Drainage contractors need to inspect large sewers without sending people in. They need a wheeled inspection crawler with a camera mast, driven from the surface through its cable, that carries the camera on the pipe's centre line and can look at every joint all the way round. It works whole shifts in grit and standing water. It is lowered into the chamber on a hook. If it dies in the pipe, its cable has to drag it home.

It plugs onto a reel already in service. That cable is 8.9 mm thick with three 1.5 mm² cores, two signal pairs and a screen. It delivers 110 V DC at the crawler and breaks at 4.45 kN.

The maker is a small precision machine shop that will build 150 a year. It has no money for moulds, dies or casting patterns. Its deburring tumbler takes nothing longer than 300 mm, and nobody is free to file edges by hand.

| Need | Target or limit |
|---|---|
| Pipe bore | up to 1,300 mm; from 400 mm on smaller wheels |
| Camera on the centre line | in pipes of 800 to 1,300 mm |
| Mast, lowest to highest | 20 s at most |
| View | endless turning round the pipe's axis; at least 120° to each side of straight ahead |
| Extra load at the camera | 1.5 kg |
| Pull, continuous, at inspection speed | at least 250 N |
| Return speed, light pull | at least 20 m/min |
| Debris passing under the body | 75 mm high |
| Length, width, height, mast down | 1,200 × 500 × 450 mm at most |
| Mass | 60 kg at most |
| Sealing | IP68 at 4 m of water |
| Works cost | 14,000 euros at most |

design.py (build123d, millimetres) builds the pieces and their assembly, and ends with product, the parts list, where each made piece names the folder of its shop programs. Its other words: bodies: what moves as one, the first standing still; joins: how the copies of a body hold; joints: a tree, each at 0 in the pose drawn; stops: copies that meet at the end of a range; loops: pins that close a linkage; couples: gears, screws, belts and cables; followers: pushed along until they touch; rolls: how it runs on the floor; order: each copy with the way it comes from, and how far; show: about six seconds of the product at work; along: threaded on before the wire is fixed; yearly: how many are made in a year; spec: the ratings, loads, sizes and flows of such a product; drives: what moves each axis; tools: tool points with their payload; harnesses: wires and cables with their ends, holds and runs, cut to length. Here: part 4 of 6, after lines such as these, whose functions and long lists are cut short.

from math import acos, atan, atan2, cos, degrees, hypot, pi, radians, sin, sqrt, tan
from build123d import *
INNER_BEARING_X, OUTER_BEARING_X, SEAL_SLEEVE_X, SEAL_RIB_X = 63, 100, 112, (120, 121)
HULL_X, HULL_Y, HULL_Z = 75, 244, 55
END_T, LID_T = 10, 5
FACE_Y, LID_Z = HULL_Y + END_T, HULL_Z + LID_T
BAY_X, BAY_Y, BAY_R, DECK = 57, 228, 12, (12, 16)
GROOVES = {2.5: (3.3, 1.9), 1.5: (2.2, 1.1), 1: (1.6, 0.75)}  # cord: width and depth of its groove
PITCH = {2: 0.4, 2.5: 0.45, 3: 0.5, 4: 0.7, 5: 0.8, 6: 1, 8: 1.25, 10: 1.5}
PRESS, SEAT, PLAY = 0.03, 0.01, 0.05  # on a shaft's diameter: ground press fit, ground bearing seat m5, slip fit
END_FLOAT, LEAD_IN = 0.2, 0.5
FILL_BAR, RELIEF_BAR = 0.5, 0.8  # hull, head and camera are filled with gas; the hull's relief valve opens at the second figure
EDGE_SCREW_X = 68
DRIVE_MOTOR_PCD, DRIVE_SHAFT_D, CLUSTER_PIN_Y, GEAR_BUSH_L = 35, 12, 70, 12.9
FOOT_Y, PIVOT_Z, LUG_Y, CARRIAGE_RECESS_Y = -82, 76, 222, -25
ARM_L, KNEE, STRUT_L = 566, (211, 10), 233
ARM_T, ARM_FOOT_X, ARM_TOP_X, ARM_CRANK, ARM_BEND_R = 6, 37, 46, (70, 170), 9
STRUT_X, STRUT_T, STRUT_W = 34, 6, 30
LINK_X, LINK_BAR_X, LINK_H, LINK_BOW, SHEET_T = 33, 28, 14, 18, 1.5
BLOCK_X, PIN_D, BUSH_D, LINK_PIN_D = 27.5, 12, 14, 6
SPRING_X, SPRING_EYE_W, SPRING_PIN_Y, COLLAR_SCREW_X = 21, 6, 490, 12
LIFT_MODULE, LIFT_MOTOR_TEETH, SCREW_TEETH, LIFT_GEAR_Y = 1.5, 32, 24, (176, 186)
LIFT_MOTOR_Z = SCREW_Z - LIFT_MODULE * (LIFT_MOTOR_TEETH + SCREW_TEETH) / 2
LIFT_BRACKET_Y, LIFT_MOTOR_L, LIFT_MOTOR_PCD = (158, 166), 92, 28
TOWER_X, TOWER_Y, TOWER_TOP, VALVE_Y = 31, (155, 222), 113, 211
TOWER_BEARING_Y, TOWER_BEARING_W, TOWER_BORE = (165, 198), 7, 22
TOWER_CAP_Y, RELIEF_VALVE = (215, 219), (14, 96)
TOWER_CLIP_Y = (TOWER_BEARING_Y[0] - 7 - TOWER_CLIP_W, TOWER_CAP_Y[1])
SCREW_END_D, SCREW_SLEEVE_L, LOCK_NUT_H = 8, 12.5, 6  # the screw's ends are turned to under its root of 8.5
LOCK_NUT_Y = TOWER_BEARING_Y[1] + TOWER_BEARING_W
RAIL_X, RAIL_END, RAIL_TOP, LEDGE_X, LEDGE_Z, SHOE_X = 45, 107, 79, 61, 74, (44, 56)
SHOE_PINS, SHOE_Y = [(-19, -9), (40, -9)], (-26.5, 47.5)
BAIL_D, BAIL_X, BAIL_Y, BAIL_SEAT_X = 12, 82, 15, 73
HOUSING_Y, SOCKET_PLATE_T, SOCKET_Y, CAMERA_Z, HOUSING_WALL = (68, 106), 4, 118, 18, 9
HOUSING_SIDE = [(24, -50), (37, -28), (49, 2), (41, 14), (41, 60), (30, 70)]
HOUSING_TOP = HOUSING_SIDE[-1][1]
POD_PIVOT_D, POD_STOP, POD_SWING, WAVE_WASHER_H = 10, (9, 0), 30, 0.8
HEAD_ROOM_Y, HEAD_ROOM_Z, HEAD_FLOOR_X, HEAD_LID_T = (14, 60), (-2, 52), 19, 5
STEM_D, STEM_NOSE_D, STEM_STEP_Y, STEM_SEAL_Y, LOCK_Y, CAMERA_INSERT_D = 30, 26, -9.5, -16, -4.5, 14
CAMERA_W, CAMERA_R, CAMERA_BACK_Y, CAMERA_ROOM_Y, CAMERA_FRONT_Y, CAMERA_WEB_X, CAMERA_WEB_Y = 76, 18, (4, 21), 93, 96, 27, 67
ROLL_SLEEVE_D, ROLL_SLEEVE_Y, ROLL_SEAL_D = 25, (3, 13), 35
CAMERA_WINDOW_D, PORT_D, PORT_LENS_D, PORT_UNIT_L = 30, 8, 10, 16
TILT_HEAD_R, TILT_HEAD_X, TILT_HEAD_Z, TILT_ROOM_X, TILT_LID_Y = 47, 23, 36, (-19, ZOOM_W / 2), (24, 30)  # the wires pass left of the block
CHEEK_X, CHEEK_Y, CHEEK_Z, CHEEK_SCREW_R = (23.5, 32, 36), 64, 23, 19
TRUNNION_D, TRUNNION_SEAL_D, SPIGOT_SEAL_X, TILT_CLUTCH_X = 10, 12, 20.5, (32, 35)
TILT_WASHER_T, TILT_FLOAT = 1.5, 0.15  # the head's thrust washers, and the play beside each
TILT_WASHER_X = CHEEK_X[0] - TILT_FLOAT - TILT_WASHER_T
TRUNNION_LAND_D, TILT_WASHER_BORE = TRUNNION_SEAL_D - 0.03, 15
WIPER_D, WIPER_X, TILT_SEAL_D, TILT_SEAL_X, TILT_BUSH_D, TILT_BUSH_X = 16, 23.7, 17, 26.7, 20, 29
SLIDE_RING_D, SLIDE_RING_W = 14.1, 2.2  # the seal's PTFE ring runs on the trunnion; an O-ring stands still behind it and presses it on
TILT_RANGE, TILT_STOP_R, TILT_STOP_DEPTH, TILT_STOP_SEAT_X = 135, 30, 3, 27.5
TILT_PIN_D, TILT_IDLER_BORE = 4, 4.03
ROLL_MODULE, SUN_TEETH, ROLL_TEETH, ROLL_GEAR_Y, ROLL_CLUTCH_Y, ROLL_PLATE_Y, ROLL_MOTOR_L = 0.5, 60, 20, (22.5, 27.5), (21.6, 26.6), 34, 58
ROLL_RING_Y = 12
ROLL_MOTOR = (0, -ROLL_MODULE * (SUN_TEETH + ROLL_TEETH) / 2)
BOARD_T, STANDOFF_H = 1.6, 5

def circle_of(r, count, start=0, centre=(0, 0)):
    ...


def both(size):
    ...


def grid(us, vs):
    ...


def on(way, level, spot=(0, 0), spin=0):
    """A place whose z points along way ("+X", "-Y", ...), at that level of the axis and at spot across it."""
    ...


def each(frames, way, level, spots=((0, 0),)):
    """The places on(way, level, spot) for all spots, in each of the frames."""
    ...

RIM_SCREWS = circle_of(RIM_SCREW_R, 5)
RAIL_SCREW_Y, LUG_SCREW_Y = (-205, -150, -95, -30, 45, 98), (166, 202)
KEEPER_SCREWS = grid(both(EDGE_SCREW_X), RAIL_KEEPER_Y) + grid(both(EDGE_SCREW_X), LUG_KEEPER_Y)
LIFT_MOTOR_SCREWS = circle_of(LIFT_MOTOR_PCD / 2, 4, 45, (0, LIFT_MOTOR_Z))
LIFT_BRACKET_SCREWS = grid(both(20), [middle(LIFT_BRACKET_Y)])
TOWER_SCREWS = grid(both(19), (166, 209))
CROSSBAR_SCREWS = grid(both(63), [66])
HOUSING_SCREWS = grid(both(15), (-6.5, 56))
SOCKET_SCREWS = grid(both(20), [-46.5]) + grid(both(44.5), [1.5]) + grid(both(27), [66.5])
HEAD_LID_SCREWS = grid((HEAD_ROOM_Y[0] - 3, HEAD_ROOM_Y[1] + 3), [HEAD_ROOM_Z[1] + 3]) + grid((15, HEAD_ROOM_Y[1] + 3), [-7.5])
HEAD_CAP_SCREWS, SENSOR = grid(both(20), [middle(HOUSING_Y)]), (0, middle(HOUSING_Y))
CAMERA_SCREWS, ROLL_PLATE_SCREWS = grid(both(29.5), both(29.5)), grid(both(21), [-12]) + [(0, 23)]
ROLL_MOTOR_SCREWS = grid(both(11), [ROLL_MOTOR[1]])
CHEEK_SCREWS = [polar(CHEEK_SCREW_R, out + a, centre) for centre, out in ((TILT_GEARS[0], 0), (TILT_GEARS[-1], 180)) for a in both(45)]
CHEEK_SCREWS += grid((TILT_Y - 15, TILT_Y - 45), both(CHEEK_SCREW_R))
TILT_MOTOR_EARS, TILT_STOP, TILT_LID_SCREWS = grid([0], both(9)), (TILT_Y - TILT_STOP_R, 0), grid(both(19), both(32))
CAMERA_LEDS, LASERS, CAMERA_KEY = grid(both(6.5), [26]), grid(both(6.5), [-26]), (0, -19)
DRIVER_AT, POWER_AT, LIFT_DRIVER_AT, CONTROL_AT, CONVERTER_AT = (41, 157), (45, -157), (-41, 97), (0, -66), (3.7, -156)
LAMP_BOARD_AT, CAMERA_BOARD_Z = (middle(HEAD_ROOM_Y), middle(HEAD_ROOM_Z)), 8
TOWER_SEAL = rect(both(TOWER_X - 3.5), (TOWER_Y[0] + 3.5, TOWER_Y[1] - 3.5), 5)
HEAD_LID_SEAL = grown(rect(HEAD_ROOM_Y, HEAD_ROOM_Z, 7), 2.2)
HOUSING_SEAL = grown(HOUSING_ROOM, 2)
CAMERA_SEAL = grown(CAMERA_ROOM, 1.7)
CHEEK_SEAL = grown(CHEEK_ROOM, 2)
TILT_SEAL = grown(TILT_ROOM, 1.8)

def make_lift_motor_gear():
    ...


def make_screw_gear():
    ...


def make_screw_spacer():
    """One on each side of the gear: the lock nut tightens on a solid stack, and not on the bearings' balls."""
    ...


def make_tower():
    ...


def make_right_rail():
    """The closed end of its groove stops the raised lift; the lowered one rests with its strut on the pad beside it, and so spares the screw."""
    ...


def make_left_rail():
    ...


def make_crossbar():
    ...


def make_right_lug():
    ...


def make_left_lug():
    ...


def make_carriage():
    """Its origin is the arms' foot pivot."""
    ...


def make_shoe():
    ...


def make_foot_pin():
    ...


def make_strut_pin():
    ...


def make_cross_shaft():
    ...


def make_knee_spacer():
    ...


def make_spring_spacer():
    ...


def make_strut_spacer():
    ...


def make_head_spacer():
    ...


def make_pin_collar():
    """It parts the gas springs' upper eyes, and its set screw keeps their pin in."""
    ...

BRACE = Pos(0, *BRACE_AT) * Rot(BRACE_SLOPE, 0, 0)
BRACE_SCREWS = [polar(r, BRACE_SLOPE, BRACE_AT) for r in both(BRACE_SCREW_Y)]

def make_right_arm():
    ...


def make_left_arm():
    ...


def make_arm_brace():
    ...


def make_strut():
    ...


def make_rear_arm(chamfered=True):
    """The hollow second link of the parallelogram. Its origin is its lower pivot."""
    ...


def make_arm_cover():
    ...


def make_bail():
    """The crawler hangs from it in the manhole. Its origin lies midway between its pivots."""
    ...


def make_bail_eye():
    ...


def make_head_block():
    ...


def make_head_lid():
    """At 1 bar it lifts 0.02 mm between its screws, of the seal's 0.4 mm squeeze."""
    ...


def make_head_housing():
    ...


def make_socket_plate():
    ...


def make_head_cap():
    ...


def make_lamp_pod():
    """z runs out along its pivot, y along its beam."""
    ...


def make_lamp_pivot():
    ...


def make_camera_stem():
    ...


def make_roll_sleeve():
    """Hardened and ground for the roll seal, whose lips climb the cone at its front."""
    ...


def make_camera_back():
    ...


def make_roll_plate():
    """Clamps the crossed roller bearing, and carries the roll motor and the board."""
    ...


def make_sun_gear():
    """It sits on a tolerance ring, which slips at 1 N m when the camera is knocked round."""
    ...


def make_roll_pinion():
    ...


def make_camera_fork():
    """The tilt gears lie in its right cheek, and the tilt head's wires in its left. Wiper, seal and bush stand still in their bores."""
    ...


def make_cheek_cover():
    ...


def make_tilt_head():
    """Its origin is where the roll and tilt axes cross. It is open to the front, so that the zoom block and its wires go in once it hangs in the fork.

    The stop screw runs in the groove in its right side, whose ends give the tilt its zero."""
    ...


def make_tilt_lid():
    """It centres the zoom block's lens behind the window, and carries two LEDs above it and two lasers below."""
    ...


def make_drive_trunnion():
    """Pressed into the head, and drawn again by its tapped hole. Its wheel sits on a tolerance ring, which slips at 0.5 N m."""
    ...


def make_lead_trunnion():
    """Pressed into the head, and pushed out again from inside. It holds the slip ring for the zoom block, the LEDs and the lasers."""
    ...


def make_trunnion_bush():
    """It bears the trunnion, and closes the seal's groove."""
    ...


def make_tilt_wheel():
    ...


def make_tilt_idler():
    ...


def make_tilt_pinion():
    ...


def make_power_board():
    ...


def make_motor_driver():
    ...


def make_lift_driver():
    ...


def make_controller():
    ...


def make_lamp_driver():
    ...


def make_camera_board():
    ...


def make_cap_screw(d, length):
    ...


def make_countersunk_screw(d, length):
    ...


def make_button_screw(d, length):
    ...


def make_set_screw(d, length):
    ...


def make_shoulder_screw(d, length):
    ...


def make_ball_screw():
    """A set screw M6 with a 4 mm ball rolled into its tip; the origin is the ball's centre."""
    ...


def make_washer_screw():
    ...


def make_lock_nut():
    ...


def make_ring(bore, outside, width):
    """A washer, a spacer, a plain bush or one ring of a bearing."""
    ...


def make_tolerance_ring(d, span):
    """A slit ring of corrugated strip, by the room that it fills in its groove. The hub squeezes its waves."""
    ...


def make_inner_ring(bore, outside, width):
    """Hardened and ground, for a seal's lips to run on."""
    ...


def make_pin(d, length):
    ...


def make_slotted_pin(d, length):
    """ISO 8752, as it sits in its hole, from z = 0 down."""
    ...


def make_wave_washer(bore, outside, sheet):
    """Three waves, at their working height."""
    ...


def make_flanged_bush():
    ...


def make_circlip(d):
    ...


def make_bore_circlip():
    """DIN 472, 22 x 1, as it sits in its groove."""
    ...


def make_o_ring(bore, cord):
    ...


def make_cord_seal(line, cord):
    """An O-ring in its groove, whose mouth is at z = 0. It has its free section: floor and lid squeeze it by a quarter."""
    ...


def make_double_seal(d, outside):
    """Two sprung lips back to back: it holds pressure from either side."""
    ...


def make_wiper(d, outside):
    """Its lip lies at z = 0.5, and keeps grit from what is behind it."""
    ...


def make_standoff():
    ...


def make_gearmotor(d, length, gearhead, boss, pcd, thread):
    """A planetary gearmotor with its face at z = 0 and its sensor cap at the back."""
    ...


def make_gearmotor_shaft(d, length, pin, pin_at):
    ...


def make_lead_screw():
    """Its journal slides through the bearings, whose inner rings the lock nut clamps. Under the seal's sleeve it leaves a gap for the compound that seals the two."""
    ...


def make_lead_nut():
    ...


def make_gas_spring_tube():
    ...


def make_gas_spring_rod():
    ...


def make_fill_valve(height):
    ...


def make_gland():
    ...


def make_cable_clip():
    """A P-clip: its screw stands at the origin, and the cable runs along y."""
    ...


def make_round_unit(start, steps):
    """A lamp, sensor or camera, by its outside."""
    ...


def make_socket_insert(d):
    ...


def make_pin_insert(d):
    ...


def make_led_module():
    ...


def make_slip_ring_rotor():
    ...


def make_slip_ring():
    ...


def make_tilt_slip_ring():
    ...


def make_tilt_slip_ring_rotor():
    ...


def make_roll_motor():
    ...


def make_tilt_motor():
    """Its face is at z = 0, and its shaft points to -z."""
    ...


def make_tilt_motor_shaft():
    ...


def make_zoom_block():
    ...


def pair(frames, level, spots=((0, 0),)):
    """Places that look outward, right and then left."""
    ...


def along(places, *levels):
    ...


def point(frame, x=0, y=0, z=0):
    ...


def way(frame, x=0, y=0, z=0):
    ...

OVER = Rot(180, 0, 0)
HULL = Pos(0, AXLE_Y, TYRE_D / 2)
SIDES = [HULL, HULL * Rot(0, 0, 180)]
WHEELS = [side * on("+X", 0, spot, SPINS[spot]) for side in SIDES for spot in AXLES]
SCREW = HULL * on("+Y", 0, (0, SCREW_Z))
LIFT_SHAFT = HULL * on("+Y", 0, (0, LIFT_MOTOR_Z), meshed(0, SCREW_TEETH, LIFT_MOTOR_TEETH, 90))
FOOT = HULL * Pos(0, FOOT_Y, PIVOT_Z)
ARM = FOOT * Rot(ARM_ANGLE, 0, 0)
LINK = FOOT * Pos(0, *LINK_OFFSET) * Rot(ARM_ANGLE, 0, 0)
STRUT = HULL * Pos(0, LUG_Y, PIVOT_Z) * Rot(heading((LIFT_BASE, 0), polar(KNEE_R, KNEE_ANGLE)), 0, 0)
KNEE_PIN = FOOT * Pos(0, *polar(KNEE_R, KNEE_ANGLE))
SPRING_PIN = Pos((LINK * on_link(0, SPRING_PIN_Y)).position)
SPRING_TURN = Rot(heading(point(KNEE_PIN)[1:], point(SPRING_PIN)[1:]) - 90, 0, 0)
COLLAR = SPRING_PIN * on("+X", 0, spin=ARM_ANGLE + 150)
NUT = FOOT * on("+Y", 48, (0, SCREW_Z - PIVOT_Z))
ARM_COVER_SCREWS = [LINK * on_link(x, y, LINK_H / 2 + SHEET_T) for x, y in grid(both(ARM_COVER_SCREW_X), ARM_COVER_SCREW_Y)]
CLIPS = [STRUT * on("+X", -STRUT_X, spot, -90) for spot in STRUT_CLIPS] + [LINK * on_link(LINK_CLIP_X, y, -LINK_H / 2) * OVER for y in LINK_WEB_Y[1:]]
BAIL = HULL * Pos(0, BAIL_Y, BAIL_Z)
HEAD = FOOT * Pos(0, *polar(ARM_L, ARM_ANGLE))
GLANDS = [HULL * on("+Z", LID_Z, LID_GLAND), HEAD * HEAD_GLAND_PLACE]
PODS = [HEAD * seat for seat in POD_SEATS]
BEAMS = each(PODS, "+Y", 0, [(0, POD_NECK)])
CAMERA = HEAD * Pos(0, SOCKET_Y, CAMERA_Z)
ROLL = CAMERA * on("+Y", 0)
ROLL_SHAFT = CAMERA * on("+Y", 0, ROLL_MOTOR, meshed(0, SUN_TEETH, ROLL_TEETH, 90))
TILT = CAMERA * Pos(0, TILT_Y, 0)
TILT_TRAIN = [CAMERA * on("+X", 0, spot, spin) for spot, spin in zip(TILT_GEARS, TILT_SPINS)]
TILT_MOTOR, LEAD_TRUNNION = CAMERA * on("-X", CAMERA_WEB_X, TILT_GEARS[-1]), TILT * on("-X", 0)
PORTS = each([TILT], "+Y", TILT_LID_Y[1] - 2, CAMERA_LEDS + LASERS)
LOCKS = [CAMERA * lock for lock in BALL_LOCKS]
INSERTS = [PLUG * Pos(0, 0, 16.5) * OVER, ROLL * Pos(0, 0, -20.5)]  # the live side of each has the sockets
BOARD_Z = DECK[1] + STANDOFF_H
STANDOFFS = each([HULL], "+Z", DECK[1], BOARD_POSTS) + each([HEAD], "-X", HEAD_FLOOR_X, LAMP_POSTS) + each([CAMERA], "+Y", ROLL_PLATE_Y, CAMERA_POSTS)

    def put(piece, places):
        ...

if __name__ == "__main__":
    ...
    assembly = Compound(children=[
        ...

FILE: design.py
        *put(make_countersunk_screw(4, 10), each([HULL], "-Z", DECK[0], LIFT_BRACKET_SCREWS)),  # Lift bracket screw
        HULL * on("+Y", LIFT_BRACKET_Y[0], (0, LIFT_MOTOR_Z)) * make_gearmotor(36, LIFT_MOTOR_L, 44, 18, LIFT_MOTOR_PCD, 3),  # Lift motor-1
        LIFT_SHAFT * Pos(0, 0, LIFT_BRACKET_Y[0]) * make_gearmotor_shaft(8, 27, 3, LIFT_GEAR_Y[0] - 4 - LIFT_BRACKET_Y[0]),  # Lift motor shaft-1
        *put(make_countersunk_screw(3, 14), each([HULL], "+Y", LIFT_BRACKET_Y[1], LIFT_MOTOR_SCREWS)),  # Lift motor screw
        LIFT_SHAFT * Pos(0, 0, LIFT_GEAR_Y[1]) * OVER * make_lift_motor_gear(),  # Lift motor gear-1
        SCREW * Pos(0, 0, LIFT_GEAR_Y[0]) * make_screw_gear(),  # Screw gear-1
        *put(make_slotted_pin(3, 16), [LIFT_SHAFT * on("+Y", 8, (0, LIFT_GEAR_Y[0] - 4)), SCREW * on("+Y", 8, (0, LIFT_GEAR_Y[1] + 4))]),  # Lift gear pin
        HULL * make_tower(),  # Tower-1
        HULL * Pos(0, 0, LID_Z) * Rot(0, 180, 0) * make_cord_seal(TOWER_SEAL, 1.5),  # Tower seal-1
        *put(make_countersunk_screw(4, 12), each([HULL], "-Z", HULL_Z, TOWER_SCREWS)),  # Tower screw
        *put(make_screw_spacer(), along([SCREW], TOWER_BEARING_Y[0] + TOWER_BEARING_W, LIFT_GEAR_Y[1] + 8)),  # Screw spacer
        *put(make_ring(SCREW_END_D, 12.5, TOWER_BEARING_W), along([SCREW], *TOWER_BEARING_Y)),  # Tower bearing inner
        *put(make_ring(12.7, TOWER_BORE, TOWER_BEARING_W), along([SCREW], *TOWER_BEARING_Y)),  # Tower bearing outer
        SCREW * Pos(0, 0, TOWER_BEARING_Y[0] - SCREW_SLEEVE_L) * make_inner_ring(SCREW_END_D, 12, SCREW_SLEEVE_L),  # Screw sleeve-1
        SCREW * Pos(0, 0, TOWER_BEARING_Y[0] - 7) * make_double_seal(12, TOWER_BORE),  # Screw seal-1
        SCREW * Pos(0, 0, TOWER_CAP_Y[0]) * make_pin(TOWER_BORE, TOWER_CAP_Y[1] - TOWER_CAP_Y[0]),  # Tower cap-1
        *put(make_bore_circlip(), along([SCREW], TOWER_CLIP_Y[0] + 0.1, TOWER_CLIP_Y[1])),  # Tower circlip
        HULL * on("+Y", TOWER_Y[1], RELIEF_VALVE) * make_fill_valve(10),  # Relief valve-1
        HULL * on("+Z", TOWER_TOP, (0, VALVE_Y)) * make_fill_valve(20),  # Hull valve-1
        SCREW * make_lead_screw(),  # Lead screw-1
        SCREW * Pos(0, 0, LOCK_NUT_Y) * make_lock_nut(),  # Lock nut-1
        SCREW * on("-Z", -FACE_Y - 0.3) * make_button_screw(5, 8),  # Spindle end screw-1
        SCREW * Pos(0, 0, -FACE_Y) * make_ring(8.02, 10, END_T),  # Crossbar bush-1
        NUT * make_lead_nut(),  # Lead nut-1
        *put(make_cap_screw(4, 12), each([NUT], "+Z", 6, grid(both(16), [0]))),  # Nut screw
        HULL * make_right_rail(),  # Right rail-1
        HULL * make_left_rail(),  # Left rail-1
        HULL * make_crossbar(),  # Crossbar-1
        *put(make_countersunk_screw(4, 16), each([HULL], "-Y", -FACE_Y, CROSSBAR_SCREWS)),  # Crossbar screw
        HULL * make_right_lug(),  # Right lug-1
        HULL * make_left_lug(),  # Left lug-1
        *put(make_cap_screw(6, 25), each([HULL], "+Z", LEDGE_Z - 6.5, grid(both(EDGE_SCREW_X), RAIL_SCREW_Y) + grid(both(EDGE_SCREW_X), LUG_SCREW_Y))),  # Frame screw
        *put(make_countersunk_screw(4, 12), each([HULL], "-Z", HULL_Z, KEEPER_SCREWS)),  # Keeper screw

        FOOT * make_carriage(),  # Carriage-1
        *put(make_button_screw(4, 6), each([FOOT], "-Y", CARRIAGE_RECESS_Y, grid(both(13), [15]))),  # Blanking screw
        *put(make_shoe(), [FOOT, FOOT * Pos(0.1 - sum(SHOE_X), 0, 0)]),  # Shoe
        *put(make_pin(8, 40), pair([FOOT], 14.5, SHOE_PINS)),  # Shoe pin
        *put(make_foot_pin(), pair([FOOT], 0)),  # Foot pin
        ARM * make_right_arm(),  # Right arm-1
        ARM * make_left_arm(),  # Left arm-1
        ARM * BRACE * make_arm_brace(),  # Arm brace-1
        *put(make_countersunk_screw(4, 12), pair([ARM], ARM_TOP_X + ARM_T, BRACE_SCREWS)),  # Brace screw
        *put(make_cross_shaft(), each([KNEE_PIN, HEAD], "+X", 0)),  # Cross shaft
        *put(make_button_screw(6, 10), pair([KNEE_PIN, HEAD], ARM_TOP_X + ARM_T + 1.6)),  # Shaft screw
        *put(make_ring(6.4, 18, 1.6), pair([KNEE_PIN, HEAD], ARM_TOP_X + ARM_T)),  # Shaft washer
        *put(make_strut(), [STRUT * Pos(side * (STRUT_X + STRUT_T / 2), 0, 0) for side in (1, -1)]),  # Strut
        *put(make_strut_pin(), pair([STRUT], 0)),  # Strut pin
        *put(make_flanged_bush(), pair([STRUT, KNEE_PIN], STRUT_X + STRUT_T) + [place * OVER for place in pair([FOOT], ARM_FOOT_X)]),  # Pivot bush
        *put(make_ring(PIN_D, BUSH_D, 10), pair([HEAD], BLOCK_X - 10)),  # Head bush
        *put(make_strut_spacer(), pair([KNEE_PIN], 0)),  # Strut spacer
        *put(make_spring_spacer(), pair([KNEE_PIN], 0)),  # Spring spacer
        KNEE_PIN * on("+X", 0) * make_knee_spacer(),  # Knee spacer-1
        *put(make_head_spacer(), pair([HEAD], 0)),  # Head spacer
        LINK * make_rear_arm(),  # Rear arm-1
        *put(make_ring(6.04, 8, 5), pair([LINK], LINK_BAR_X, [(0, 0), (ARM_L, 0)])),  # Link bush
        *put(make_pin(LINK_PIN_D, 65), each([LINK], "+X", -32.5, [(0, 0), (ARM_L, 0)])),  # Link pin
        LINK * make_arm_cover(),  # Arm cover-1
        *put(make_button_screw(4, 10), ARM_COVER_SCREWS),  # Arm cover screw
        SPRING_PIN * on("+X", -32.5) * make_pin(8, 65),  # Spring pin-1
        COLLAR * make_pin_collar(),  # Pin collar-1
        COLLAR * on("-Y", -7, (0, COLLAR_SCREW_X)) * make_set_screw(2.5, 3),  # Collar screw-1
        *put(make_gas_spring_tube(), [SPRING_PIN * Pos(side * SPRING_X, 0, 0) * SPRING_TURN * OVER for side in (1, -1)]),  # Gas spring tube
        *put(make_gas_spring_rod(), [KNEE_PIN * Pos(side * SPRING_X, 0, 0) * SPRING_TURN for side in (1, -1)]),  # Gas spring rod
        *put(make_gland(), GLANDS),  # Cable gland
        *put(make_cable_clip(), CLIPS),  # Cable clip
        *put(make_button_screw(3, 8), along(CLIPS, 2)),  # Clip screw
        BAIL * make_bail(),  # Bail-1
        *put(make_bail_eye(), each([BAIL], "-Y", 0, [(BAIL_X, 0), (-BAIL_X, 0)])),  # Bail eye
        *put(make_shoulder_screw(8, 16), pair([BAIL], BAIL_SEAT_X)),  # Bail screw

        HEAD * make_head_block(),  # Head block-1
        HEAD * make_head_lid(),  # Head lid-1
        HEAD * on("+X", GROOVES[1.5][1] - BLOCK_X) * make_cord_seal(HEAD_LID_SEAL, 1.5),  # Head lid seal-1
        *put(make_countersunk_screw(3, 12), each([HEAD], "-X", -BLOCK_X - HEAD_LID_T, HEAD_LID_SCREWS)),  # Head lid screw
        HEAD * make_head_housing(),  # Head housing-1
        *put(make_ring(3.6, 7.5, 1), each([HEAD], "+Y", HOUSING_Y[0] + 4, HOUSING_SCREWS)),  # Sealing washer
        *put(make_cap_screw(3, 10), each([HEAD], "+Y", HOUSING_Y[0] + 5, HOUSING_SCREWS)),  # Housing screw
        HEAD * on("-Y", HOUSING_Y[1] - GROOVES[1][1]) * make_cord_seal(HOUSING_SEAL, 1),  # Housing seal-1
        HEAD * make_socket_plate(),  # Socket plate-1
        *put(make_countersunk_screw(2.5, 10), each([HEAD], "+Y", HOUSING_Y[1] + SOCKET_PLATE_T, SOCKET_SCREWS)),  # Socket screw
        HEAD * make_head_cap(),  # Head cap-1
        *put(make_countersunk_screw(3, 14), each([HEAD], "+Z", HOUSING_TOP + 9, HEAD_CAP_SCREWS)),  # Head cap screw
        HEAD * on("+Z", HOUSING_TOP, SENSOR) * make_round_unit(-8, [(13.9, 1.1), (19.5, 4.1), (13.9, 8.5)]),  # Centring sensor-1
        *put(make_fill_valve(4), [HEAD * on("-Z", HOUSING_SIDE[0][1], SENSOR), CAMERA * on("-Z", -CAMERA_W / 2, (0, 42))]),  # Fill valve
        *put(make_lamp_pod(), PODS),  # Lamp pod
        *put(make_lamp_pivot(), PODS),  # Lamp pivot
        *put(make_pin(2, 6), each(PODS, "+Z", -3.5, [POD_STOP])),  # Lamp stop
        *put(make_wave_washer(10.2, 16, 0.2), along(PODS, -HOUSING_WALL - WAVE_WASHER_H)),  # Wave washer
        *put(make_o_ring(8.2, 1), along(PODS, -3.25)),  # Pivot O-ring
        *put(make_led_module(), along(BEAMS, 15)),  # LED module
        *put(make_pin(38.9, 4), along(BEAMS, 29)),  # Lamp glass
        *put(make_ball_screw(), along(LOCKS, 16.3)),  # Lock screw
        CAMERA * on("+Y", -5, CAMERA_KEY) * make_pin(3, 8),  # Camera key-1
        INSERTS[1] * make_socket_insert(CAMERA_INSERT_D),  # Head insert-1

        ROLL * make_camera_stem(),  # Camera stem-1
        INSERTS[1] * make_pin_insert(CAMERA_INSERT_D),  # Camera insert-1
        ROLL * Pos(0, 0, STEM_SEAL_Y) * make_o_ring(23.5, 1.5),  # Stem O-ring-1
        ROLL * Pos(0, 0, ROLL_RING_Y) * make_slip_ring(),  # Slip ring-1
        ROLL * Pos(0, 0, ROLL_RING_Y) * make_slip_ring_rotor(),  # Slip ring rotor-1
        CAMERA * make_camera_back(),  # Camera back-1
        ROLL * Pos(0, 0, CAMERA_BACK_Y[0]) * make_double_seal(ROLL_SLEEVE_D, ROLL_SEAL_D),  # Roll seal-1
        ROLL * make_roll_sleeve(),  # Roll sleeve-1
        ROLL * Pos(0, 0, CAMERA_BACK_Y[1] - 8) * make_ring(20, 27.5, 8),  # Roll bearing inner-1
        ROLL * Pos(0, 0, CAMERA_BACK_Y[1] - 8) * make_ring(27.6, 36, 8),  # Roll bearing outer-1
        ROLL * make_tolerance_ring(20, ROLL_CLUTCH_Y),  # Roll clutch-1
        ROLL * make_sun_gear(),  # Sun gear-1
        ROLL * Pos(0, 0, ROLL_GEAR_Y[1] + 0.1) * make_circlip(20),  # Stem circlip-1
        CAMERA * make_roll_plate(),  # Roll plate-1
        *put(make_countersunk_screw(3, 20), each([CAMERA], "+Y", ROLL_PLATE_Y, ROLL_PLATE_SCREWS)),  # Roll plate screw
        CAMERA * on("+Y", ROLL_PLATE_Y, ROLL_MOTOR) * make_roll_motor(),  # Roll motor-1
        ROLL_SHAFT * Pos(0, 0, ROLL_GEAR_Y[0]) * make_pin(3 + PRESS, ROLL_PLATE_Y + 4.9 - ROLL_GEAR_Y[0]),  # Roll motor shaft-1
        *put(make_cap_screw(2, 6), each([CAMERA], "+Y", ROLL_PLATE_Y + 1.5, ROLL_MOTOR_SCREWS)),  # Roll motor screw
        ROLL_SHAFT * make_roll_pinion(),  # Roll pinion-1
        CAMERA * make_camera_fork(),  # Camera fork-1
        CAMERA * on("-Y", CAMERA_BACK_Y[1]) * make_cord_seal(CAMERA_SEAL, 1),  # Camera seal-1
        *put(make_countersunk_screw(3, 25), each([CAMERA], "-Y", CAMERA_BACK_Y[0], CAMERA_SCREWS)),  # Camera screw
        *put(make_cheek_cover(), [CAMERA, CAMERA * Rot(0, 180, 0)]),  # Cheek cover
        *put(make_cord_seal(CHEEK_SEAL, 1), pair([CAMERA], CHEEK_X[2])),  # Cheek seal
        *put(make_countersunk_screw(2.5, 6), pair([CAMERA], CAMERA_W / 2, CHEEK_SCREWS)),  # Cheek screw
        TILT * make_tilt_head(),  # Tilt head-1
        TILT * make_tilt_lid(),  # Tilt lid-1
        TILT * on("-Y", TILT_LID_Y[0] - GROOVES[1][1]) * make_cord_seal(TILT_SEAL, 1),  # Tilt lid seal-1
        *put(make_countersunk_screw(2.5, 12), each([TILT], "+Y", TILT_LID_Y[1], TILT_LID_SCREWS)),  # Tilt lid screw
        TILT * make_zoom_block(),  # Zoom block-1
        TILT * on("+Y", TILT_LID_Y[1] - 3) * make_pin(CAMERA_WINDOW_D - 2 * PLAY, 3),  # Camera window-1
        *put(make_pin(PORT_LENS_D - 2 * PLAY, 2), PORTS),  # Port lens
        *put(make_round_unit(-PORT_UNIT_L, [(PORT_D - PLAY, 0)]), PORTS[:2]),  # Camera LED
        *put(make_round_unit(-PORT_UNIT_L, [(PORT_D - 1.5, 4 - PORT_UNIT_L), (PORT_D - PLAY, 0)]), PORTS[2:]),  # Laser
        TILT_TRAIN[0] * make_drive_trunnion(),  # Drive trunnion-1
        TILT_TRAIN[0] * make_tolerance_ring(TRUNNION_D, TILT_CLUTCH_X),  # Tilt clutch-1
        LEAD_TRUNNION * make_lead_trunnion(),  # Lead trunnion-1
        LEAD_TRUNNION * make_tilt_slip_ring(),  # Tilt slip ring-1
        LEAD_TRUNNION * make_tilt_slip_ring_rotor(),  # Tilt slip ring rotor-1
        *put(make_o_ring(8.2, 1), pair([TILT], SPIGOT_SEAL_X)),  # Spigot O-ring
        *put(make_ring(TILT_WASHER_BORE, 24, TILT_WASHER_T), pair([TILT], TILT_WASHER_X)),  # Tilt washer
        *put(make_wiper(TRUNNION_LAND_D, WIPER_D), pair([TILT], WIPER_X)),  # Trunnion wiper
        *put(make_ring(TRUNNION_LAND_D, SLIDE_RING_D, SLIDE_RING_W), pair([TILT], TILT_SEAL_X)),  # Trunnion seal
        *put(make_o_ring(SLIDE_RING_D, 1.8), pair([TILT], TILT_SEAL_X + SLIDE_RING_W / 2)),  # Trunnion O-ring
        *put(make_trunnion_bush(), pair([TILT], 0)),  # Trunnion bush
        CAMERA * on("+X", TILT_STOP_SEAT_X, TILT_STOP) * make_ring(3.6, 7.5, 1),  # Stop washer-1
        CAMERA * on("+X", TILT_STOP_SEAT_X + 1, TILT_STOP) * make_cap_screw(3, 8),  # Stop screw-1
        TILT_TRAIN[0] * make_tilt_wheel(),  # Tilt wheel-1
        *put(make_tilt_idler(), TILT_TRAIN[1:3]),  # Tilt idler
        *put(make_pin(TILT_PIN_D, 8), along(TILT_TRAIN[1:3], CHEEK_X[2] - END_FLOAT - 8)),  # Tilt idler pin
        TILT_TRAIN[-1] * make_tilt_pinion(),  # Tilt pinion-1
        TILT_MOTOR * make_tilt_motor(),  # Tilt motor-1
        TILT_TRAIN[-1] * Pos(0, 0, CAMERA_WEB_X) * OVER * make_tilt_motor_shaft(),  # Tilt motor shaft-1
        *put(make_countersunk_screw(2, 8), each([TILT_MOTOR], "-Z", CAMERA_WEB_X - CHEEK_X[1], TILT_MOTOR_EARS)),  # Tilt motor screw

        HULL * on("+Z", BOARD_Z, POWER_AT) * make_power_board(),  # Power board-1

        HULL * on("+Z", BOARD_Z, CONTROL_AT) * make_controller(),  # Controller-1
        *put(make_motor_driver(), each(SIDES, "+Z", BOARD_Z, [DRIVER_AT])),  # Motor driver
        HULL * on("+Z", BOARD_Z, LIFT_DRIVER_AT) * make_lift_driver(),  # Lift driver-1
        HEAD * on("-X", HEAD_FLOOR_X - STANDOFF_H, LAMP_BOARD_AT) * make_lamp_driver(),  # Lamp driver-1
        CAMERA * on("+Y", ROLL_PLATE_Y + STANDOFF_H, (0, CAMERA_BOARD_Z)) * make_camera_board(),  # Camera board-1
        *put(make_standoff(), STANDOFFS),  # Standoff
        *put(make_washer_screw(), along(STANDOFFS, STANDOFF_H + BOARD_T)),  # Board screw
    ])


# ---------------------------------------------------------------- pieces

ALUMINIUM, STAINLESS, TURNING_STAINLESS, GEAR_STEEL = "aluminium 6061-T6", "stainless steel 304", "stainless steel 303", "alloy steel 42CrMo4"
PALE, BLACK, BRIGHT = "#cfc8b8 anodised aluminium", "#1d1d1f anodised aluminium", "stainless steel"
MADE = {
    (ALUMINIUM, PALE): ["Hull", "Bottom lid", "Rear plate", "Nose plate", "Tower", "Right lug", "Left lug", "Carriage", "Head housing", "Socket plate"],
    (ALUMINIUM, BLACK): ["Top lid", "Bearing cup", "Wheel hub", "Rim half", "Inner rim half", "Right rail", "Left rail", "Crossbar", "Rear arm", "Head block",
                         "Head lid", "Arm brace", "Head cap", "Lamp pod", "Camera back", "Camera fork", "Cheek cover", "Tilt head", "Tilt lid"],
    (ALUMINIUM, "aluminium"): ["Bearing plate", "Motor plate", "Lift bracket", "Roll plate"],
    ("aluminium 5052-H32", "black paint"): ["Arm cover"],
    (STAINLESS, BRIGHT): ["Side cover", "Window bezel", "Tether bracket", "Ear cap", "Knuckle", "Tether socket", "Right arm", "Left arm"],
    (STAINLESS, "polished stainless steel"): ["Bail", "Bail eye"],
    (STAINLESS, "black paint"): ["Strut"],
    (TURNING_STAINLESS, BRIGHT): ["Plug body", "Plug barrel", "Plug tail", "Axle", "Idler pin", "Gearbox post", "Shift rod", "Shift crank", "Foot pin",
                                  "Strut pin", "Cross shaft", "Pin collar", "Lamp pivot", "Camera stem", "Roll pinion", "Screw spacer", "Anchor cone"],
    ("stainless steel 420", BRIGHT): ["Drive trunnion", "Lead trunnion", "Roll sleeve"],
    (GEAR_STEEL, "steel"): ["Axle gear", "Idler gear", "Pinion shaft", "Cluster gear", "Layshaft", "Low gear", "High gear", "Dog sleeve",
                            "Lift motor gear", "Screw gear"],
    ("phosphor bronze", "bronze"): ["Shift fork", "Shift spool", "Swivel pin", "Gear bush", "Trunnion bush"],
    ("spring steel", "steel"): ["Shift spring"],
    ("brass C360", "brass"): ["Sun gear", "Tilt wheel", "Tilt idler", "Tilt pinion"],
    ("acetal (POM)", "black plastic"): ["Shoe", "Knee spacer", "Spring spacer", "Strut spacer", "Head spacer", "Plug liner"],
    ("FR4", "green plastic"): ["Power board", "Controller", "Motor driver", "Lift driver", "Lamp driver", "Camera board"],
}
# Screws that have no lock washer go in with medium threadlocker
STANDARD = {
    "ISO4762 M2x6": ["Roll motor screw"], "ISO4762 M3x6": ["Deck screw", "Shift sensor screw"], "ISO4762 M3x8": ["Stop screw"],
    "ISO4762 M3x10": ["Housing screw", "Resistor screw"], "ISO4762 M4x6": ["Earth screw"], "ISO4762 M4x12": ["Nut screw"],
    "ISO4762 M4x25": ["Bracket screw"], "ISO4762 M5x12": ["End plate screw"], "ISO4762 M5x16": ["Cup screw"], "ISO4762 M5x20": ["Side cover screw"],
    "ISO4762 M6x20": ["Rim screw"], "ISO4762 M6x25": ["Frame screw"], "ISO4762 M8x20": ["Hub screw"],
    "ISO10642 M2x5": ["Ear cap screw"], "ISO10642 M2x8": ["Tilt motor screw"], "ISO10642 M2.5x6": ["Cheek screw"], "ISO10642 M2.5x10": ["Socket screw"],
    "ISO10642 M2.5x12": ["Tilt lid screw"], "ISO10642 M3x12": ["Head lid screw"], "ISO10642 M3x14": ["Lift motor screw", "Head cap screw"],
    "ISO10642 M3x20": ["Roll plate screw"], "ISO10642 M3x25": ["Camera screw"],
    "ISO10642 M4x10": ["Lift bracket screw"], "ISO10642 M4x12": ["Lid screw", "Tower screw", "Keeper screw", "Brace screw", "Drive motor screw"],
    "ISO10642 M4x16": ["Crossbar screw"], "ISO10642 M5x12": ["Gearbox screw", "Post screw"],
    "ISO7380 M2.5x8": ["Bezel screw"], "ISO7380 M3x6": ["Spool screw"], "ISO7380 M3x8": ["Clip screw"], "ISO7380 M4x6": ["Blanking screw"],
    "ISO7380 M4x10": ["Arm cover screw"], "ISO7380 M5x8": ["Spindle end screw"], "ISO7380 M6x10": ["Shaft screw"],
    "ISO4026 M2.5x3": ["Collar screw"], "ISO4026 M3x10": ["Swivel screw"], "ISO4026 M4x4": ["Crank screw"], "ISO7089 M5": ["Rod washer"],
    "ISO2338 2x6": ["Lamp stop"], "ISO2338 3x4": ["Socket key"], "ISO2338 3x8": ["Camera key"], "ISO2338 4x8": ["Tilt idler pin"],
    "ISO2338 8x40": ["Shoe pin"], "ISO2338 8x65": ["Spring pin"],
}
# The tower's bearings are open, so that the fill gas passes them into the hull. It also passes the pinions' shielded bearings, lifts their seals and so fills
# the gear rooms; these seals face outward, and keep grease and water from the boards.
BEARINGS = {"Axle bearing": "BEARING 6004", "Idler bearing": "deep-groove ball bearing 16004, 20 x 42 x 8", "Pinion bearing": "BEARING 6003", "Layshaft bearing": "BEARING 6001",
            "Cover bearing": "BEARING 6902", "Cluster bearing": "BEARING 608", "Tower bearing": "angular contact ball bearing 708A, 8 x 22 x 7, 30 degrees",
            "Roll bearing": "thin sealed crossed-roller ring, bore 20, outside 36, 8 wide"}
RUBBER = {
    "Port O-ring": "ORING 20x1.5", "Bracket O-ring": "ORING 8x1.5", "Swivel O-ring": "ORING 11.2x1", "Plug O-ring": "ORING 17.5x1.5",
    "Cup O-ring": "ORING 76x1.5", "Pivot O-ring": "ORING 8.2x1", "Stem O-ring": "ORING 23.5x1.5", "Spigot O-ring": "ORING 8.2x1",
    "Side cover seal": "sealing cord ring, nitrile, 325 x 2.5", "Lid seal": "sealing cord ring, nitrile, 360 x 2.5",
    "Tower seal": "sealing cord ring, nitrile, 69 x 1.5", "Ear cap seal": "sealing cord ring, nitrile, 24 x 1",
    "Head lid seal": "sealing cord ring, nitrile, 63 x 1.5", "Housing seal": "sealing cord ring, nitrile, 102 x 1",
    "Camera seal": "sealing cord ring, nitrile, 73 x 1", "Cheek seal": "sealing cord ring, nitrile, 68 x 1", "Tilt lid seal": "sealing cord ring, nitrile, 58 x 1",
    "Axle seal": "rotary shaft seal 25 x 35 x 7, type A, nbr", "Pinion seal": "rotary shaft seal 22 x 35 x 7, type A, nbr",
    "Screw seal": "rotary shaft seal 12 x 22 x 7, type DC, two sprung lips, nbr", "Roll seal": "rotary shaft seal 25 x 35 x 7, type DC, two sprung lips, nbr",
    "Tower cap": "sealing end cap 22 x 4, nbr", "Flange O-ring": "ORING 16x1.5", "Cable seal": "cable gland sealing insert 9 x 13 x 7, nbr",
    "Trunnion wiper": "steel-backed sealing ring G 12 x 16 x 3, nbr", "Trunnion O-ring": "ORING 14x1.8",
}


def thread(male, d, start, end, pitch=None, at=(0, 0)):
    return {"male": male, "d": d, "pitch": pitch or PITCH[d], "from": [*at, start], "to": [*at, end]}


def unit(name, finish, grams, *threads, material="steel"):
    return {"bought": name, "finish": finish, "material": material, "grams": grams, **({"threads": list(threads)} if threads else {})}


DRIVE_MOTOR = "brushless planetary gear motor 42 mm, 48 V 100 W, 4000 rpm, 77:1, ceramic-pin gearhead for 15 N m (22.5 peak), Hall sensors, 126 long, side leads"
LIFT_MOTOR = "planetary gear motor 36 mm, 24 V 30 W, 260 rpm, 1.1 N m, multi-turn absolute encoder"
SHIFT_MOTOR = "worm gear motor 24 V 3 W, 10 rpm, 0.5 N m, with position potentiometer"
SHIFT_SENSOR = "linear position sensor with 2 N plunger, 10 mm travel, 5 kohm, mounting ears, with leads"
ROLL_GEARMOTOR = "planetary gear motor 13 mm, 12 V 2 W, 340:1, 0.17 N m (0.35 peak), encoder, knurled shaft, 58 long"
TILT_GEARMOTOR = "micro worm gear motor N20, 12 V 2 W, 1000:1, 0.25 N m (0.5 peak), encoder, mounting ears, 3 mm D shaft"
LEAD_SCREW = "stainless lead screw Tr12x3 with machined ends and bronze flange nut, 1.5 kN"
GAS_SPRING = "stainless gas spring with eyes 6/13, stroke 100, length 325, 300 N"
SLIP_RING = "capsule slip ring 12.5 mm, 6 ways, 2 A"
TILT_SLIP_RING = "capsule slip ring 6.5 x 11.5, 8 ways, 1 A"
UNITS = {
    "Tyre": unit("pneumatic block-tread tyre 4.10/3.50-6, 300 x 88, with inner tube, 135 kg", "#2a2826 rubber", 1350, material="rubber"),
    "Tyre valve": unit("tube valve TR13 with cap", "black rubber", 5, material="rubber"),
    "Drive motor": unit(DRIVE_MOTOR, "blackened steel", 820, *[thread(False, 4, 0, -8, at=spot) for spot in circle_of(DRIVE_MOTOR_PCD / 2, 4, 45)]),
    "Drive motor shaft": unit(DRIVE_MOTOR, "steel", 30),
    "Lift motor": unit(LIFT_MOTOR, "zinc steel", 400, *[thread(False, 3, 0, -8, at=spot) for spot in circle_of(LIFT_MOTOR_PCD / 2, 4, 45)]),
    "Lift motor shaft": unit(LIFT_MOTOR, "steel", 20),
    "Shift motor": unit(SHIFT_MOTOR, "zinc steel", 150), "Shift motor shaft": unit(SHIFT_MOTOR, "steel", 7),
    "Roll motor": unit(ROLL_GEARMOTOR, "steel", 38), "Roll motor shaft": unit(ROLL_GEARMOTOR, "steel", 1),
    "Tilt motor": unit(TILT_GEARMOTOR, "steel", 24, *[thread(False, 2, 0, 3, at=ear) for ear in TILT_MOTOR_EARS]), "Tilt motor shaft": unit(TILT_GEARMOTOR, "steel", 1),
    "Lead screw": unit(LEAD_SCREW, BRIGHT, 330, thread(True, SCREW_END_D, LOCK_NUT_Y - 1, LOCK_NUT_Y + LOCK_NUT_H + 1, 1),
                       thread(False, 5, -FACE_Y - 0.3, 12 - FACE_Y), material=STAINLESS),
    "Lead nut": unit(LEAD_SCREW, "bronze", 85, material="bronze"),
    "Lock nut": unit("self-locking nut M8x1, 13 across flats", "steel", 4, thread(False, SCREW_END_D, 0, LOCK_NUT_H, 1)),
    "Screw sleeve": unit("stainless inner ring IR 8 x 12 x 12.5, 58 HRC, plunge ground", BRIGHT, 6, material="stainless steel 420"),
    "Seal sleeve": unit("stainless inner ring IR 20 x 25 x 17, 58 HRC, plunge ground", BRIGHT, 23, material="stainless steel 420"),
    "Gas spring tube": unit(GAS_SPRING, "black paint", 75, material=STAINLESS), "Gas spring rod": unit(GAS_SPRING, "chrome", 50, material=STAINLESS),
    "Slip ring": unit(SLIP_RING, "black plastic", 5, material="plastic"), "Slip ring rotor": unit(SLIP_RING, "black plastic", 1, material="plastic"),
    "Tilt slip ring": unit(TILT_SLIP_RING, "black plastic", 1.5, material="plastic"), "Tilt slip ring rotor": unit(TILT_SLIP_RING, "black plastic", 0.5, material="plastic"),
    "Converter": unit("isolated half-brick DC converter, 110 V (66 to 160) to 48 V, 400 W, 3 kV, with leads", "black plastic", 130, material="aluminium"),
    "Brake resistor": unit("thick-film power resistor TO-247, 27 ohm, 100 W, insulated back", "black plastic", 4, material="plastic"),
    "Tether anchor": unit("filled epoxy resin for rope sockets", "grey plastic", 1.4, material="resin"),
    "Rear camera": unit("bullet camera 16 mm, 12 V 0.5 W", "#1c2628 plastic", 10, material="aluminium"),
    "Rear lamp": unit("LED spot 16 mm, 24 V 1 W", "chrome", 6, material="aluminium"),
    "Floor lamp": unit("sealed LED lamp M16, 24 V 3 W", BRIGHT, 30, thread(True, 16, 0, -END_T, 1.5), material="aluminium"),
    "Locating transmitter": unit("potted locating transmitter 512 Hz, 24 V 1 W", "black plastic", 70, thread(True, 16, 0, -END_T, 1.5), material="plastic"),
    "Centring sensor": unit("sealed ultrasonic distance sensor 14 mm, 3.3 V", "black plastic", 6, material="plastic"),
    "LED module": unit("LED spot module 35 mm with reflector, 24 V 4 W", "chrome", 18, material="aluminium"),
    "Zoom block": unit("10x zoom camera block 32 x 41.5 x 58.5, 12 V 3.5 W", "black plastic", 77, material="plastic"),
    "Camera LED": unit("LED spot 8 x 16, 12 V 0.3 W", "chrome", 2, material="aluminium"),
    "Laser": unit("red dot laser module 8 x 16, class 2, 12 V 0.2 W", "brass", 3, material="brass"),
    "Plug insert": unit("keyed socket contact insert 16 mm, 6 ways and earth, 250 V 5 A, with solder cups and an earthing spring to the shell", "black plastic", 3, material="plastic"),
    "Knuckle insert": unit("keyed pin contact insert 16 mm, 6 ways and earth, 250 V 5 A, with moulded-in leads", "black plastic", 3, material="plastic"),
    "Head insert": unit("keyed 6-way socket contact insert 14 mm, 5 A, with moulded-in leads", "black plastic", 3, material="plastic"),
    "Camera insert": unit("keyed 6-way pin contact insert 14 mm, 5 A, with solder cups", "black plastic", 3, material="plastic"),
    "Window": unit("toughened glass window 23 x 3", "clear", 3, material="glass"),
    "Lamp glass": unit("toughened glass window 39 x 4", "clear", 12, material="glass"),
    "Camera window": unit("toughened glass window 30 x 3", "clear", 5, material="glass"),
    "Port lens": unit("toughened glass window 10 x 2", "clear", 0.4, material="glass"),
    "Trunnion seal": unit("PTFE slide ring, double-acting, for a rotating 12 mm rod in a 17 x 2.2 groove", "black plastic", 0.2, material="PTFE"),
    "Tilt washer": unit("polymer thrust washer 15 x 24 x 1.5", "black plastic", 0.7, material="PA6"),
    "Hull valve": unit(f"gas fill valve M8 with sealing washer and tall cap, for a fill of {FILL_BAR} bar", "black plastic", 12, thread(True, 8, 0, -6), material=STAINLESS),
    "Relief valve": unit(f"pressure relief valve M8 with sealing washer, opens at {RELIEF_BAR} bar", BRIGHT, 10, thread(True, 8, 0, -6), material=STAINLESS),
    "Fill valve": unit(f"flush gas fill valve M8 with sealing washer, for a fill of {FILL_BAR} bar", BRIGHT, 6, thread(True, 8, 0, -6), material=STAINLESS),
    "Cable gland": unit("cable gland M8, IP68, for 3 to 5 mm", BRIGHT, 6, thread(True, 8, 0, -5), material=STAINLESS),
    "Cable clip": unit("nylon P-clip 4.5 x 8", "black plastic", 0.5, material="PA6"),
    "Tie saddle": unit("nylon cable tie saddle for an M3 screw", "white plastic", 0.4, material="PA6"),
    "Standoff": unit("male-female hexagon standoff M3 x 5 + 4, 5.5 across flats", BRIGHT, 1, thread(True, 3, 0, -4), thread(False, 3, STANDOFF_H, 1.2), material=STAINLESS),
    "Board screw": unit("button head screw M3 x 5 with captive toothed washer", BRIGHT, 0.6, thread(True, 3, 0, -4.6), material=STAINLESS),
    "Bail screw": unit("shoulder screw 8 x 16, M6, ISO 7379", BRIGHT, 14, thread(True, 6, 0, -11), material=STAINLESS),
    "Lock screw": unit("ball-tipped set screw M6 x 10.8, captive 4 mm ball", BRIGHT, 1.4, thread(True, 6, 8.8, 1), material=STAINLESS),
    "Spool washer": unit("large washer ISO 7093 M3", BRIGHT, 0.3, material=STAINLESS),
    "Spool pin": unit("slotted spring pin ISO 8752 2 x 10, heavy duty, 2.82 kN", "blackened steel", 0.2, material="spring steel"),
    "Shift sensor": unit(SHIFT_SENSOR, "black plastic", 5, material="plastic"), "Shift sensor plunger": unit(SHIFT_SENSOR, BRIGHT, 1, material=STAINLESS),
    "Gearbox dowel": unit("pull dowel DIN 7979 D, 5 m6 x 12, M3 inside", "steel", 1.5),
    "Wave washer": unit("wave spring washer 10 x 16 x 0.2, for 10 mm shaft, 30 N", "bright steel", 0.2, material="spring steel") | {"flexible": True},
    "Roll clutch": unit("tolerance ring BN 20 x 5, light, 0.15 strip", BRIGHT, 0.4, material="stainless spring steel 301") | {"flexible": True},
    "Tilt clutch": unit("tolerance ring BN 10 x 3, 0.15 strip", BRIGHT, 0.1, material="stainless spring steel 301") | {"flexible": True},
    "Hub washer": unit("large washer ISO 7094 M8, 28 x 3", BRIGHT, 13, material=STAINLESS),
    "Earth washer": unit("spring lock washer M4, DIN 127 B, 4.1 x 7.6 x 0.9", BRIGHT, 0.2, material="stainless spring steel 301"),
    "Sealing washer": unit("bonded seal M3, 3.6 x 7.5 x 1, nitrile", BRIGHT, 0.2, material=STAINLESS),
    "Stop washer": unit("bonded seal M3, 3.6 x 7.5 x 1, nitrile", BRIGHT, 0.2, material=STAINLESS),
    "Cup washer": unit("bonded seal M5, 5.7 x 10 x 1, nitrile", BRIGHT, 0.3, material=STAINLESS),
    "Cluster pin": unit("slotted spring pin ISO 8752 4 x 18, heavy duty, 11.24 kN", "blackened steel", 1.1, material="spring steel"),
    "Lift gear pin": unit("slotted spring pin ISO 8752 3 x 16, heavy duty, 6.32 kN", "blackened steel", 0.6, material="spring steel"),
    "Fork pin": unit("slotted spring pin ISO 8752 2 x 10, heavy duty, 2.82 kN", "blackened steel", 0.2, material="spring steel"),
    "Crank pin": unit("half-length grooved pin ISO 8745 3 x 6", "steel", 0.3),
    "Link pin": unit("centre-grooved pin ISO 8742 6 x 65", BRIGHT, 14, material=STAINLESS),
    "Shaft washer": unit("large washer ISO 7093 M6", BRIGHT, 3, material=STAINLESS),
    "Axle key": unit("parallel key DIN 6885 A 6 x 6 x 18", "steel", 5), "Hub key": unit("parallel key DIN 6885 A 6 x 6 x 28", BRIGHT, 8, material=STAINLESS),
    "Sleeve key": unit("parallel key DIN 6885 A 5 x 5 x 16", "steel", 3),
    "Hub circlip": unit("shaft circlip DIN 471 20 x 1.2, groove 19 x 1.3", BRIGHT, 1.3, material="stainless spring steel 301"),
    "Stem circlip": unit("shaft circlip DIN 471 20 x 1.2, groove 19 x 1.3", BRIGHT, 1.3, material="stainless spring steel 301"),
    "Tower circlip": unit("bore circlip DIN 472 22 x 1, groove 23 x 1.1", BRIGHT, 1.1, material="stainless spring steel 301"),
    "Bevel circlip": unit("shaft circlip DIN 471 10 x 1, groove 9.6 x 1.1", "blackened steel", 0.3, material="spring steel"),
    "Idler circlip": unit("shaft circlip DIN 471 20 x 1.2, groove 19 x 1.3", "blackened steel", 1.3, material="spring steel"),
    "Shaft circlip": unit("shaft circlip DIN 471 12 x 1, groove 11.5 x 1.1", "blackened steel", 0.5, material="spring steel"),
    "Bevel wheel": unit("straight bevel gear, module 2, 24 teeth, 10 mm hexagon bore, hardened", "steel", 110),
    "Bevel pinion": unit("straight bevel gear, module 2, 16 teeth, 10 mm hexagon bore, hardened", "steel", 55),
    "Pivot bush": unit("flanged composite bush 12 x 14 x 7, flange 20, stainless back", BRIGHT, 3.5, material=STAINLESS),
    "Head bush": unit("wrapped composite bush 12 x 14 x 10, stainless back", BRIGHT, 3, material=STAINLESS),
    "Link bush": unit("polymer bush 6 x 8 x 5", "black plastic", 0.2, material="PA6"),
    "Crossbar bush": unit("wrapped composite bush 8 x 10 x 10, stainless back", BRIGHT, 2, material=STAINLESS),
}

pieces = {name: {"folder": name.lower().replace(" ", "_"), "material": material, "finish": finish} for (material, finish), names in MADE.items() for name in names}
pieces |= {name: {"bought": size, "material": STAINLESS, "finish": BRIGHT} for size, names in STANDARD.items() for name in names}
pieces |= {f"{name} {ring}": {"bought": size, "finish": "steel"} for name, size in BEARINGS.items() for ring in ("inner", "outer")}
pieces |= {name: {"bought": size, "material": "rubber NBR", "finish": "black rubber"} for name, size in RUBBER.items()} | UNITS
for name in ("End plate screw", "Bracket screw", "Crossbar screw", "Arm cover screw"):
    pieces[name]["finish"] = "blackened steel"
pieces["Tether socket"]["threads"] = [thread(True, 28, 41, 31, 1.5)]
pieces["Plug barrel"]["threads"] = [thread(False, 28, 30, 41, 1.5)]
pieces["Plug body"]["threads"] = [thread(True, 16, 68, 59, 1.5)]
pieces["Plug tail"]["threads"] = [thread(False, 16, 56, 71, 1.5)]


# ---------------------------------------------------------------- bodies, joints and joins

RIGHT, LEFT, FRONT, REAR, UP, DOWN = [1, 0, 0], [-1, 0, 0], [0, 1, 0], [0, -1, 0], [0, 0, 1], [0, 0, -1]
SIDE_NAMES, WHEEL_NAMES = ("right", "left"), ("right rear wheel", "right front wheel", "left front wheel", "left rear wheel")
bodies, joints, joins, couples, loops, followers = {"hull": ["Hull-1"]}, [], [], [], [], []


def nth(k, *names, per=1):
    """The copies of these pieces in the k-th set (from 0), which has per of each."""
    return [f"{name}-{k * per + n + 1}" for name in names for n in range(per)]


def run_of(name, first, last):
    return [f"{name}-{n}" for n in range(first, last + 1)]


def joint(name, parent, place, copies, kind="hinge", **more):
    """A body of that name, on a joint along the z of place."""
    bodies[name] = copies
    joints.append({"name": name, "type": kind, "on": parent, "moves": name, "at": point(place), "axis": way(place, z=1), **more})


def join(how, base, *copies):
    # Pins that are pressed in where water reaches are also bonded and sealed with retaining compound
    joins.extend([copy, base, how] for copy in copies)


def couple(follows, drive, ratio, follower, driver, **more):
    couples.append({"follows": follows, "drive": drive, "ratio": ratio, "between": [follower, driver], **more})


def bearing(name, number, shaft, housing):
    # A ring that stands still in an H7 bore is a push fit, kept by its shoulder
    join("press", shaft, f"{name} inner-{number}")
    join("press", housing, f"{name} outer-{number}")


ACROSS = on("+X", 0)
for k, name in enumerate(WHEEL_NAMES):
    n = k + 1
    joint(name, "hull", Pos(point(WHEELS[k], z=OUTER_BEARING_X + 6)) * ACROSS,
          nth(k, "Axle", "Axle gear", "Axle key", "Hub key", "Hub circlip", "Seal sleeve", "Wheel hub", "Tyre", "Tyre valve", "Hub washer", "Hub screw")
          + nth(k, "Inner rim half", "Rim half") + nth(k, "Axle bearing inner", per=2) + nth(k, "Rim screw", per=len(RIM_SCREWS)))
    bearing("Axle bearing", 2 * n - 1, f"Axle-{n}", "Hull-1")
    bearing("Axle bearing", 2 * n, f"Axle-{n}", f"Bearing cup-{n}")
    join("press", f"Axle-{n}", f"Axle gear-{n}")  # a keyed transition fit between bearing and shoulder
    join("snap", f"Axle-{n}", f"Hub circlip-{n}")
    join("glue", f"Axle-{n}", f"Seal sleeve-{n}")  # retaining compound, which also seals it
    join("press", f"Bearing cup-{n}", *nth(k, "Axle seal", per=2))
    join("press", f"Rim half-{n}", f"Tyre valve-{n}")  # it is part of the inner tube and stands through the rim
